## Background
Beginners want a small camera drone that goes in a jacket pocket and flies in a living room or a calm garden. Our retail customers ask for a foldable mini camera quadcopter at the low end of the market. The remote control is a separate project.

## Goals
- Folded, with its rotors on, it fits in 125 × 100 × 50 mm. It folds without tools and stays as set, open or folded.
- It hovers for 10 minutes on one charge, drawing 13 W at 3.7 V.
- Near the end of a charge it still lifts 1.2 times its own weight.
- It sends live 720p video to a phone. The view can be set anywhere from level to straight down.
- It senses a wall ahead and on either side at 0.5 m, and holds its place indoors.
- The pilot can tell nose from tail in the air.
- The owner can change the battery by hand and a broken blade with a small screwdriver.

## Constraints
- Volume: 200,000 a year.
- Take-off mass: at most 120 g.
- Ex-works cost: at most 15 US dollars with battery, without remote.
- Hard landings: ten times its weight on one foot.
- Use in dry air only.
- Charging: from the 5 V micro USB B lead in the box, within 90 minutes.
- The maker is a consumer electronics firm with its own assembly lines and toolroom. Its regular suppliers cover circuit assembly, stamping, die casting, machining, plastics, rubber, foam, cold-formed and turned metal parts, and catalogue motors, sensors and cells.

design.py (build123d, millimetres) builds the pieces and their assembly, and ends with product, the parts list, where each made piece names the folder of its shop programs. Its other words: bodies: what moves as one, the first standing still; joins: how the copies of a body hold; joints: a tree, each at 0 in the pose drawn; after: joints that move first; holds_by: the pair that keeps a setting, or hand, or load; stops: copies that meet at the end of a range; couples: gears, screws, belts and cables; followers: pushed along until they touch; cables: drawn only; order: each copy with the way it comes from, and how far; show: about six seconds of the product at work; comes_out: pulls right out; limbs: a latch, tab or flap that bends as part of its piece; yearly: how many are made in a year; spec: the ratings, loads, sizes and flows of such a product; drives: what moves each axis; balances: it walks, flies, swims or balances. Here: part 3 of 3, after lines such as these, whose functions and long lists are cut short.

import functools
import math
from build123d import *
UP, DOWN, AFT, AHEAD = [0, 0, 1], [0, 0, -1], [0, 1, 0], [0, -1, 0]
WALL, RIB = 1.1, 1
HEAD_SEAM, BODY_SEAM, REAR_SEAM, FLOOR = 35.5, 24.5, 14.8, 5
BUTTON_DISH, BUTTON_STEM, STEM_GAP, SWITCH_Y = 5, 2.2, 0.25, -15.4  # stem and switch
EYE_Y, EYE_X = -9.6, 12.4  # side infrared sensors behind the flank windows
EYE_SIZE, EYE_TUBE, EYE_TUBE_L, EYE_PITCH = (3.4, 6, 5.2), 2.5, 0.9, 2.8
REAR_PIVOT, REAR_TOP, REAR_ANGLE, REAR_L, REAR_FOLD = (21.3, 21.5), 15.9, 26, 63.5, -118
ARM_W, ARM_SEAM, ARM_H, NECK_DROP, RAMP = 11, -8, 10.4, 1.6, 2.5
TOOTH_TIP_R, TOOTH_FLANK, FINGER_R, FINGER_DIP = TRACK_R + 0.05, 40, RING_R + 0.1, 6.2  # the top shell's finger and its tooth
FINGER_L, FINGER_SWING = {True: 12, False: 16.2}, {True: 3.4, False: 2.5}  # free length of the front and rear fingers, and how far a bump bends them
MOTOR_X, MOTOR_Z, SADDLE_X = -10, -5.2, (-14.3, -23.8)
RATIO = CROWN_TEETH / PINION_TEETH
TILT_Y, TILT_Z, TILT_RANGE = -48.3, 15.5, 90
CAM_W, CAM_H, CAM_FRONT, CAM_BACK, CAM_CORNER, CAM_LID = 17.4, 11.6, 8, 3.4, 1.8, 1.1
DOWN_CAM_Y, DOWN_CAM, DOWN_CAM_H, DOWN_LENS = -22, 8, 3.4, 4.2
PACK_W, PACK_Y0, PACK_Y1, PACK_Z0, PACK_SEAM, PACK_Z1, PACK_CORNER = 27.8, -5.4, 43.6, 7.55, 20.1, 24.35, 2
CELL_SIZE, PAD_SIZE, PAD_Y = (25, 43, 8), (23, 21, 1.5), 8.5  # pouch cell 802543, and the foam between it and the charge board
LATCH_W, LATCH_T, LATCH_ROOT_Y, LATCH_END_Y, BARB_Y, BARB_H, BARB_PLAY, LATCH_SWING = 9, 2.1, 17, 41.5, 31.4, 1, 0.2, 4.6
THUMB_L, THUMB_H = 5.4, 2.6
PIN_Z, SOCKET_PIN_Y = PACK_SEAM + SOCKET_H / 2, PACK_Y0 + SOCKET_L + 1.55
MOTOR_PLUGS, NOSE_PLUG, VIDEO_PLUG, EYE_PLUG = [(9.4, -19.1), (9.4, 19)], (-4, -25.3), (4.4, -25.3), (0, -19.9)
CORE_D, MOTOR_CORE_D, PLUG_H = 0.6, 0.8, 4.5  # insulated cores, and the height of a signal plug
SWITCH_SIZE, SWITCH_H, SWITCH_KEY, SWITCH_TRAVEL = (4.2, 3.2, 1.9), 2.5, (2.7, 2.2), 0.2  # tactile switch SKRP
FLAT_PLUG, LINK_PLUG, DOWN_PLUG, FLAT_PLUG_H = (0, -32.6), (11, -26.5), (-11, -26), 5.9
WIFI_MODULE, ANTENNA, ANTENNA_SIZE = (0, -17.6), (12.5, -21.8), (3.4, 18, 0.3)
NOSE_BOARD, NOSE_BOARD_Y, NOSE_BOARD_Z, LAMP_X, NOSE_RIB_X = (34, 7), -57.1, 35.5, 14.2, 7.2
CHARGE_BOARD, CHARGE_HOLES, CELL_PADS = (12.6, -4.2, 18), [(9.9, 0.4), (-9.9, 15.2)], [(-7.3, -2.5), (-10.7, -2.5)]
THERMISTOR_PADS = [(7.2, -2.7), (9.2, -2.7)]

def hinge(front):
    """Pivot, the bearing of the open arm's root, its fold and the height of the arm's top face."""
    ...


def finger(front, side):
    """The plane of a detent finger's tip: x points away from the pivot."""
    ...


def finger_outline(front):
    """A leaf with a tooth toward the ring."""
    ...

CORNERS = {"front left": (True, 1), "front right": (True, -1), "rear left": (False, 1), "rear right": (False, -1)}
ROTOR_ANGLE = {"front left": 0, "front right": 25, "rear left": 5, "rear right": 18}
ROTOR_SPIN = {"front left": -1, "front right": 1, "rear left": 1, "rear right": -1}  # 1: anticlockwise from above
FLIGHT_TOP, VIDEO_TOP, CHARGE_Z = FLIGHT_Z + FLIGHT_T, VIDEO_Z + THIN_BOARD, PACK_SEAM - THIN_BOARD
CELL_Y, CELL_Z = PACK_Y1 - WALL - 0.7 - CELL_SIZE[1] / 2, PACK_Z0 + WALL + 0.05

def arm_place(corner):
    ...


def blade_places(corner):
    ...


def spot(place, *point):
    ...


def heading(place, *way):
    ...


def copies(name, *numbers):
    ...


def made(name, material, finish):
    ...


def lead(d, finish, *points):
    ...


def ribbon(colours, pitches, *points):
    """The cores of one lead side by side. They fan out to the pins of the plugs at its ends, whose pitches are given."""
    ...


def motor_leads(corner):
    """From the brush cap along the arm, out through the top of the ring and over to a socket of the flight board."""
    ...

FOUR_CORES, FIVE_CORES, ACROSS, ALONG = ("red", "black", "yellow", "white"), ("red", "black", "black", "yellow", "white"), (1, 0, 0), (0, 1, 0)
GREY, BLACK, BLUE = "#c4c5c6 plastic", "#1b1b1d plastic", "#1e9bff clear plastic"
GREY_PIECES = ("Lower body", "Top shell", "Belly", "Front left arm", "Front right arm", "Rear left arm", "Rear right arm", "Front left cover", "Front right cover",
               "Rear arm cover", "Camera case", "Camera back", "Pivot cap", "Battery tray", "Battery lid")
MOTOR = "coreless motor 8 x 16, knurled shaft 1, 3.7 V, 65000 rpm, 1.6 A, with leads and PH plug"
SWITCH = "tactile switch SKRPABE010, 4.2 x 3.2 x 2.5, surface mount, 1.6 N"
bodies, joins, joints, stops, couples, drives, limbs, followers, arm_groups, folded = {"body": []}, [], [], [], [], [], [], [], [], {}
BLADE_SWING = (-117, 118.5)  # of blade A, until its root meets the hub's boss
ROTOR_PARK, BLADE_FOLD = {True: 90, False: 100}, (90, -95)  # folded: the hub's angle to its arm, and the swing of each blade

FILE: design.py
for n, (corner, (front, side)) in enumerate(CORNERS.items(), 1):
    place, spin, ((x, y), _, fold, top) = arm_place(corner), ROTOR_SPIN[corner], hinge(front)
    arm, cover = f"{corner.capitalize()} arm-1", f"{corner.capitalize()} cover-1" if front else f"Rear arm cover-{n - 2}"
    motor, spindle, pinion_n, crown_n, shaft_n, hub_n, cap_n = (f"{name}-{n}" for name in ("Motor can", "Motor shaft", "Pinion", "Crown wheel", "Rotor shaft", "Hub", "Hub cap"))
    upper_bush, lower_bush = copies("Bush", n, n + 4)
    blades = copies("Blade A" if spin > 0 else "Blade B", *((1, 2) if front else (3, 4)))
    cover_screws, blade_screws = copies("Cover screw", 3 * n - 2, 3 * n - 1, 3 * n), copies("Short screw", 2 * n - 1, 2 * n)
    outward, seat = heading(place, 1, 0, 0), "Lower body-1" if front else "Belly-1"
    bodies |= {f"{corner} arm": [arm, cover, motor, upper_bush, lower_bush, *cover_screws], f"{corner} motor": [spindle, pinion_n],
               f"{corner} rotor": [shaft_n, crown_n, hub_n, cap_n, *blade_screws], **{f"{corner} blade {k}": [blade] for k, blade in enumerate(blades, 1)}}
    # The motor is pushed in between the arm's saddles, and the cover's saddles then clamp it
    joins += [[cover, arm, "snap"], [motor, arm, "press"], [motor, cover, "press"], [upper_bush, arm, "press"], [lower_bush, cover, "press"], [pinion_n, spindle, "press"], [crown_n, shaft_n, "press"], [hub_n, shaft_n, "press"]]
    park, swing = place.orientation.Z + side * ROTOR_PARK[front] - ROTOR_ANGLE[corner], sorted(spin * end for end in BLADE_SWING)
    folded[corner] = {f"{corner} rotor": round(spin * park % 360, 1), **{f"{corner} blade {k}": side * angle for k, angle in enumerate(BLADE_FOLD, 1)}}
    joints += [{"name": f"{corner} arm", "type": "hinge", "on": "body", "moves": f"{corner} arm", "at": [side * x, y, top + ARM_SEAM / 2], "axis": [0, 0, side * math.copysign(1, fold)],
                "range": [0, abs(fold)], "lifted": True, "after": dict(folded[corner]), "holds_by": [f"Hinge ring-{n}", arm]},
               {"name": f"{corner} rotor", "type": "hinge", "on": f"{corner} arm", "moves": f"{corner} rotor", "at": spot(place, 0, 0, 0), "axis": [0, 0, spin]},
               {"name": f"{corner} motor", "type": "hinge", "on": f"{corner} arm", "moves": f"{corner} motor", "at": spot(place, MOTOR_X, 0, MOTOR_Z), "axis": [spin * v for v in outward]},
               *[{"name": f"{corner} blade {k}", "type": "hinge", "on": f"{corner} rotor", "moves": f"{corner} blade {k}", "at": spot(at, 0, 0, 0), "axis": UP, "range": swing}
                 for k, at in enumerate(blade_places(corner), 1)]]
    stops += [{"joint": f"{corner} arm", "at": at, "between": [arm, seat]} for at in (0, abs(fold))]
    stops += [{"joint": f"{corner} blade {k}", "at": at, "between": [blade, hub_n]} for k, blade in enumerate(blades, 1) for at in swing]
    couples.append({"follows": f"{corner} motor", "drive": f"{corner} rotor", "ratio": RATIO, "between": [pinion_n, crown_n]})
    # 0.54 mN m an ampere, 0.37 ohm, 0.17 A idle, 5:1 at 85%; cell and wiring 0.08 ohm. Hover: 26.5 g at 8000 rpm, 1.9 mN m and 1 A.
    # Full throttle: 38 g at 9550 rpm and 1.3 A on a cell at 3.7 V; 46 g at 10600 rpm, 3.2 mN m and 1.6 A on a full one.
    # The controller reads each motor's 30 milliohm shunt, holds it to the 2 A that its plug bears, and cuts all four if one stays there for 0.3 s.
    drives.append({"joint": f"{corner} rotor", "by": [motor, spindle], "rated": 0.0032, "peak": 0.0042, "speed": 63600})
    tip, length = finger(front, side), FINGER_L[front]
    tip_points = [tip.from_local_coords((r, t, 0)) + Vector(grow, grow, 0) for r, t in finger_outline(front) for grow in (-0.2, 0.2)]
    limbs.append({"name": f"{corner} detent", "of": "Top shell-1", "at": list(tip.from_local_coords((FINGER_R + 0.6, 0, length))), "axis": list(tip.x_dir.cross(Vector(UP))), "range": [0, FINGER_SWING[front]],
                  "box": [[min(p.X for p in tip_points), min(p.Y for p in tip_points), tip.origin.Z - 0.5], [max(p.X for p in tip_points), max(p.Y for p in tip_points), tip.origin.Z + length]]})
    followers.append({"joint": f"{corner} detent", "between": [f"{corner} detent", arm], "toward": -1})
    arm_groups += [{"group": f"{corner} motor", "steps": [{"put": [motor, spindle]}, {"put": [pinion_n], "from": outward, "travel": 8}]},
                   {"group": f"{corner} shaft", "steps": [{"put": [shaft_n]}, {"put": [crown_n], "from": UP, "travel": 16}]},
                   {"group": f"{corner} cover", "steps": [{"put": [cover]}, {"put": [lower_bush], "from": UP, "travel": 8}]},
                   {"group": f"{corner} arm", "steps": [
                       {"put": [arm]}, {"put": [upper_bush], "from": DOWN, "travel": 12}, {"put": [f"@{corner} shaft"], "from": DOWN, "travel": 18},
                       {"put": [hub_n], "from": UP, "travel": 8},  # pressed on while an anvil can still back the shaft
                       {"put": [f"@{corner} motor"], "from": DOWN, "travel": 12}, {"put": [f"@{corner} cover"], "from": DOWN, "travel": 10}, {"put": cover_screws, "from": DOWN, "travel": 10},
                       {"put": blades, "from": UP, "travel": 8}, {"put": [cap_n], "from": UP, "travel": 5}, {"put": blade_screws, "from": UP, "travel": 6}]}]

for joint in joints:  # a front leg passes the rear arm only when that is folded
    if joint["name"] in ("front left arm", "front right arm"):
        rear = joint["name"].replace("front", "rear").removesuffix(" arm")
        joint["after"] |= {**folded[rear], f"{rear} arm": abs(REAR_FOLD)}

blades_in = {name: value for pose in folded.values() for name, value in pose.items()}
rotors, all_arms = [f"{corner} rotor" for corner in CORNERS], {f"{corner} arm": abs(hinge(front)[2]) for corner, (front, _) in CORNERS.items()}

product = {
    "name": "Folding mini camera quadcopter",
    "yearly": 200000,
    "pieces": {
        **{name: piece for grey in GREY_PIECES for name, piece in made(grey, "ABS", GREY).items()},
        **made("Nose lens", "PC", BLUE), **made("Light strip", "PC", BLUE),
        **made("Hub", "ABS", BLACK), **made("Hub cap", "ABS", BLACK), **made("Blade A", "PP", BLACK), **made("Blade B", "PP", BLACK),
        **made("Pinion", "PA6", "white plastic"), **made("Crown wheel", "acetal (POM)", "white plastic"), **made("Rotor shaft", "stainless steel 304", "steel"),
        **made("Flight board", "FR4", "green"), **made("Video board", "FR4", "green"), **made("Nose board", "FR4", "green"), **made("Charge board", "FR4", "green"),
        **made("Barometer foam", "foam", "black foam"), **made("Cell pad", "foam", "black foam"), **made("Diode sleeve", "rubber EPDM", "black rubber"),
        "Motor can": {"bought": MOTOR, "material": "steel, nickel plated", "finish": "nickel", "grams": 3.6},
        "Motor shaft": {"bought": MOTOR, "material": "stainless steel", "finish": "steel", "grams": 0.15},
        "Bush": {"bought": "sintered bronze bush 2 x 4 x 2", "material": "sintered bronze, oil-soaked", "finish": "bronze", "grams": 0.12},
        "Friction ring": {"bought": "ORING 3x1"}, "Hinge ring": {"bought": "ORING 5x1"},
        "Camera module": {"bought": "camera module 8.4 x 8.4, 720p, with lens and 24-way flat cable 65 long, 2.8 V 0.15 W", "material": "plastic and glass", "finish": "black plastic", "grams": 0.7},
        "Downward camera": {"bought": "optical flow camera module 8 x 8 with lens and 4-wire lead, 3.3 V 0.06 W", "material": "plastic and glass", "finish": "black plastic", "grams": 0.5},
        "Side sensor": {"bought": "infrared obstacle sensor 6 x 5.2 x 4.3, pulsed diode and 38 kHz receiver, 20 degree beam, 0.6 m, with 4-wire lead, 3.7 V 20 mA", "material": "plastic", "finish": "black plastic", "grams": 0.2},
        "Antenna": {"bought": "self-adhesive 2.4 GHz foil antenna 18 x 3.4 with coaxial pigtail", "material": "copper on polyimide", "finish": "black plastic", "grams": 0.2},
        "Cell": {"bought": "lithium polymer pouch cell 802543, 3.7 V, 650 mAh, 25 C, with leads and 10k thermistor", "material": "foil pouch, lithium polymer", "finish": "silver foil", "grams": 17.3},
        "Battery header": {"bought": "battery blade connector, male, 4-way, 2.54 mm pitch, angled, long legs, 7 A a blade", "material": "brass in pbt", "finish": "gold", "grams": 0.7},
        "Battery socket": {"bought": "battery blade connector, female, 4-way, 2.54 mm pitch, angled, 7 A a contact, 5000 matings", "material": "phosphor bronze in pbt", "finish": "black plastic", "grams": 0.35},
        "Switch body": {"bought": SWITCH, "material": "pa6", "finish": "black plastic", "grams": 0.05},
        "Switch key": {"bought": SWITCH, "material": "pom", "finish": "grey plastic", "grams": 0.01},
        "Cover screw": {"bought": "TAPPING 1.2x4"}, "Short screw": {"bought": "TAPPING 1.2x3.5", "finish": "blackened steel"},
        "Shell screw": {"bought": "TAPPING 1.4x5"}, "Board screw": {"bought": "TAPPING 1.4x4"},
    },
    "bodies": bodies | {
        "camera": ["Camera case-1", "Camera back-1", "Camera module-1", *copies("Pivot cap", 1, 2), *copies("Cover screw", 13, 14)],
        "battery": ["Battery tray-1", "Battery lid-1", "Cell-1", "Cell pad-1", "Charge board-1", "Battery socket-1", *copies("Short screw", 9, 10)],
        "switch key": ["Switch key-1"]},
    "joins": [*joins, ["Light strip-1", "Top shell-1", "glue"], ["Downward camera-1", "Belly-1", "glue"], ["Antenna-1", "Belly-1", "glue"],
              *[[sensor, "Lower body-1", "glue"] for sensor in copies("Side sensor", 1, 2)], *[[cap, "Camera case-1", "glue"] for cap in copies("Pivot cap", 1, 2)],
              ["Battery header-1", "Flight board-1", "solder"], ["Switch body-1", "Flight board-1", "solder"], ["Barometer foam-1", "Top shell-1", "glue"], ["Diode sleeve-1", "Nose board-1", "glue"],
              ["Battery socket-1", "Charge board-1", "solder"], ["Cell-1", "Battery tray-1", "glue"], ["Cell pad-1", "Cell-1", "glue"], ["Battery lid-1", "Battery tray-1", "weld"]],
    "joints": [*joints,
               {"name": "camera tilt", "type": "hinge", "on": "body", "moves": "camera", "at": [0, TILT_Y, TILT_Z], "axis": [1, 0, 0], "range": [0, TILT_RANGE], "holds_by": ["Friction ring-1", "Pivot cap-1"]},
               {"name": "battery", "type": "slide", "on": "body", "moves": "battery", "at": [0, CELL_Y, PIN_Z], "axis": AFT, "range": [0, 45], "comes_out": True,
                "after": {"battery latch": LATCH_SWING}, "holds_by": ["Battery lid-1", "Lower body-1"]},
               {"name": "switch key", "type": "slide", "on": "body", "moves": "switch key", "at": [0, SWITCH_Y, FLIGHT_TOP + SWITCH_H], "axis": DOWN, "range": [0, SWITCH_TRAVEL]}],
    "stops": [*stops, *[{"joint": "camera tilt", "at": at, "between": ["Pivot cap-1", "Lower body-1"]} for at in (0, TILT_RANGE)], {"joint": "battery", "at": 0, "between": ["Battery lid-1", "Lower body-1"]}],
    "couples": couples,
    "drives": drives,
    "limbs": [*limbs,
              {"name": "battery latch", "of": "Battery lid-1", "box": [[-LATCH_W / 2 - 0.4, LATCH_ROOT_Y, PACK_Z1 - LATCH_T - 0.3], [LATCH_W / 2 + 0.4, LATCH_END_Y + 0.4, PACK_Z1 + THUMB_H + 0.4]],
               "at": [0, LATCH_ROOT_Y, PACK_Z1 - LATCH_T / 2], "axis": [-1, 0, 0], "range": [0, LATCH_SWING]}],
    "followers": followers,

    # Rails. VBAT: the cell, 3.7 V, 3.5 A in hover, 6.8 A at full throttle and 8.6 A at the motors' limit, through the charge board's protection and two 7 A blades a pole.
    #   It feeds the four motors (Q1 to Q4, shunts R13 to R16 and sockets J2 to J5 of the flight board, 2 A each at most).
    # VSW: VBAT behind the power button's latch, 0.6 A, for the lamps, the nose board (J6), the side sensors (J8), the regulator and the boost converter.
    # 3.0 V, 30 mA: regulator of the flight board, for controller, radio, gyro and barometer.
    # 4 V, 0.4 A: boost converter of the flight board, which holds down to 2 V at the cell, for the video board (J7, the only five-way plug, with two ground cores).
    #   There regulators give 3.3 V to the WiFi module and the downward camera, and 2.8 and 1.5 V to the front camera (flat cable).
    # The nose board has two blue lamps and the forward infrared pair; Q8 pulses all three infrared diodes at 38 kHz.
    # 5 V, 0.55 A comes in at the battery's USB socket; a thermistor on the cell stops the charger.
    # There is no stop button: the controller cuts the transistors on the remote's stop command, on a blocked rotor, on a crash that the gyro feels, or when the power button is held.
    # With a tenth of the charge left, 65 mAh, it lands the craft by itself. This lasts for 30 m of descent, so it lets the craft climb no higher.
    "cables": [
        *[cable for corner in CORNERS for cable in motor_leads(corner)],
        lead(0.3, "amber plastic", ("camera", (0, TILT_Y - 1, TILT_Z), AFT), ("camera", (0, TILT_Y + CAM_BACK + CAM_LID, TILT_Z), AFT), ("body", (0, -40.5, 20.5), (0, 0.5, 0.9)),
             ("body", (0, -36, 23.6), AFT), ("body", (0, -19, 23.6), AFT), ("body", (0, -16, 20.6), DOWN), ("body", (0, -20, 17.6), AHEAD), ("body", (0, -30, 21.6), AHEAD),
             ("body", (*FLAT_PLUG, VIDEO_TOP + FLAT_PLUG_H + 1.5), DOWN), ("body", (*FLAT_PLUG, VIDEO_TOP), DOWN)),
        *ribbon(FIVE_CORES, (ALONG, ACROSS), ((*LINK_PLUG, VIDEO_TOP), UP), ((*LINK_PLUG, VIDEO_TOP + PLUG_H), UP), ((8.1, -32, 20), (-0.2, -0.9, 0.4)), ((7.4, -35.5, BODY_SEAM), UP), ((4.4, -34.5, 34), UP),
                ((VIDEO_PLUG[0], -29.4, 38), AFT), ((*VIDEO_PLUG, FLIGHT_TOP + PLUG_H), DOWN), ((*VIDEO_PLUG, FLIGHT_TOP), DOWN)),
        *ribbon(FOUR_CORES, (ACROSS, ACROSS), ((0, NOSE_BOARD_Y, NOSE_BOARD_Z), AFT), ((0, NOSE_BOARD_Y + PLUG_H, NOSE_BOARD_Z), AFT), ((NOSE_PLUG[0], -40, 36.5), (-0.2, 1, 0.15)),
                ((NOSE_PLUG[0], -29.4, 38), AFT), ((*NOSE_PLUG, FLIGHT_TOP + PLUG_H), DOWN), ((*NOSE_PLUG, FLIGHT_TOP), DOWN)),
        *[core for s in (1, -1) for core in ribbon(
            FOUR_CORES, ((CORE_D, 0, 0), ACROSS), ((s * (EYE_X + EYE_SIZE[0] / 2), EYE_Y, BODY_SEAM - EYE_SIZE[2]), DOWN), ((s * (EYE_X + 0.6), EYE_Y - 3, 16.4), (-s * 0.3, -1, 0)),
            ((s * 9.5, -22, 20.6), (-s * 0.3, -0.9, 0.2)), ((s * 7.7, -32, BODY_SEAM), UP), ((s * 7.7, -32, 35), UP), ((s * 4.6, -25.5, 40), (-s * 0.4, 0.9, 0)),
            ((s * 2, EYE_PLUG[1], FLIGHT_TOP + PLUG_H), DOWN), ((s * 2, EYE_PLUG[1], FLIGHT_TOP), DOWN))],
        *ribbon(FOUR_CORES, ((CORE_D, 0, 0), AHEAD), ((0, DOWN_CAM_Y + DOWN_CAM / 2, 9), AFT), ((-5.5, -8.8, 8.8), (-0.4, 1, 0)), ((-6.3, -6.2, 11.4), UP), ((-7, -8.8, 14.4), (-0.2, -1, 0.3)),
                ((DOWN_PLUG[0] + 0.6, DOWN_PLUG[1] + 3.5, 18.4), AHEAD), ((*DOWN_PLUG, VIDEO_TOP + PLUG_H), DOWN), ((*DOWN_PLUG, VIDEO_TOP), DOWN)),
        lead(0.8, "grey plastic", ("body", (*ANTENNA, FLOOR + WALL + ANTENNA_SIZE[2]), (-0.3, 1, 0.3)), ("body", (7, -8.8, 8.8), (-0.2, 1, 0.1)), ("body", (6.3, -6.1, 11.4), UP),
             ("body", (5.6, -8.8, 14.4), (-0.2, -1, 0.1)), ("body", (4.5, WIFI_MODULE[1] + 4.5, VIDEO_TOP + 2.6), (-0.2, -1, -0.3))),
        *[lead(d, colour, ("battery", (x, CELL_Y - CELL_SIZE[1] / 2, CELL_Z + 4), (0, -1, 1)), ("battery", (x, y - 0.4, CHARGE_Z - 1.5), UP), ("battery", (x, y, CHARGE_Z), UP))
          for d, pads, colours in ((1, CELL_PADS, ("red plastic", "black plastic")), (CORE_D, THERMISTOR_PADS, ("yellow plastic", "white plastic"))) for (x, y), colour in zip(pads, colours)],
    ],
    "order": [
        *arm_groups,
        {"group": "camera", "steps": [{"put": ["Camera case-1"]}, {"put": ["Camera module-1"], "from": AFT, "travel": 14}, {"put": ["Camera back-1"], "from": AFT, "travel": 8},
                                      {"put": copies("Cover screw", 13, 14), "from": AFT, "travel": 6}]},
        {"group": "flight board", "steps": [{"put": ["Flight board-1"]}, {"put": ["Switch body-1", "Switch key-1"], "from": UP, "travel": 5}, {"put": ["Battery header-1"], "from": DOWN, "travel": 6}]},
        {"group": "nose board", "steps": [{"put": ["Nose board-1"]}, {"put": ["Diode sleeve-1"], "from": AHEAD, "travel": 6}]},
        {"group": "belly", "steps": [{"put": ["Belly-1"]}, {"put": ["Downward camera-1", "Antenna-1"], "from": UP, "travel": 22}, {"put": ["Video board-1"], "from": UP, "travel": 18},
                                     {"put": copies("Board screw", 5, 6), "from": UP, "travel": 20}]},
        {"group": "top", "steps": [{"put": ["Top shell-1"]}, {"put": ["Light strip-1", "Barometer foam-1"], "from": DOWN, "travel": 34}]},
        {"group": "battery lid", "steps": [{"put": ["Charge board-1"]}, {"put": ["Battery socket-1"], "from": UP, "travel": 5}, {"put": ["Battery lid-1"], "from": UP, "travel": 8},
                                           {"put": copies("Short screw", 9, 10), "from": DOWN, "travel": 6}]},
        {"group": "battery", "steps": [{"put": ["Battery tray-1"]}, {"put": ["Cell-1"], "from": UP, "travel": 14}, {"put": ["Cell pad-1"], "from": UP, "travel": 6},
                                       {"put": ["@battery lid"], "from": UP, "travel": 8}]},
        {"put": ["Lower body-1"]},
        {"put": ["@camera"], "from": DOWN, "travel": 16},
        *[{"put": [f"{name}-{n}"], "from": [side, 0, 0], "travel": 12} for n, side in ((1, 1), (2, -1)) for name in ("Friction ring", "Pivot cap")],
        {"put": copies("Side sensor", 1, 2), "from": DOWN, "travel": 16},
        {"put": ["@flight board"], "from": UP, "travel": 18},
        {"put": copies("Board screw", 1, 2, 3, 4), "from": UP, "travel": 12},
        {"put": ["Nose lens-1"], "from": UP, "travel": 12},
        {"put": ["@nose board"], "from": UP, "travel": 12},
        {"put": ["@belly"], "from": DOWN, "travel": 26},
        {"put": copies("Shell screw", 7, 8), "from": DOWN, "travel": 16},
        {"put": copies("Hinge ring", 1, 2, 3, 4), "from": UP, "travel": 10},
        *[{"put": [f"@{corner} arm"], "from": UP, "travel": 45} for corner in reversed(CORNERS)],
        {"put": ["@top"], "from": UP, "travel": 36},
        {"put": copies("Shell screw", 1, 2, 3, 4, 5, 6), "from": DOWN, "travel": 20},
        {"put": ["@battery"], "from": AFT, "travel": 45}],
    "show": [{"light": True, "seconds": 0.3},
             {"move": {**dict.fromkeys(rotors, 1080), "camera tilt": 70}, "seconds": 1.6, "steady": True},
             {"move": {**dict.fromkeys(rotors, 1800), "camera tilt": 0}, "seconds": 1.1, "steady": True},
             {"move": {name: value + 1800 * (name in rotors) for name, value in blades_in.items()}, "seconds": 0.8},
             {"move": {name: fold for name, fold in all_arms.items() if "rear" in name}, "seconds": 1},
             {"move": {name: fold for name, fold in all_arms.items() if "front" in name}, "seconds": 1.2}],
    "balances": True,
    "spec": {"grams": 105, "volts": 3.7, "watts": 13, "run_hours": 0.17},
}
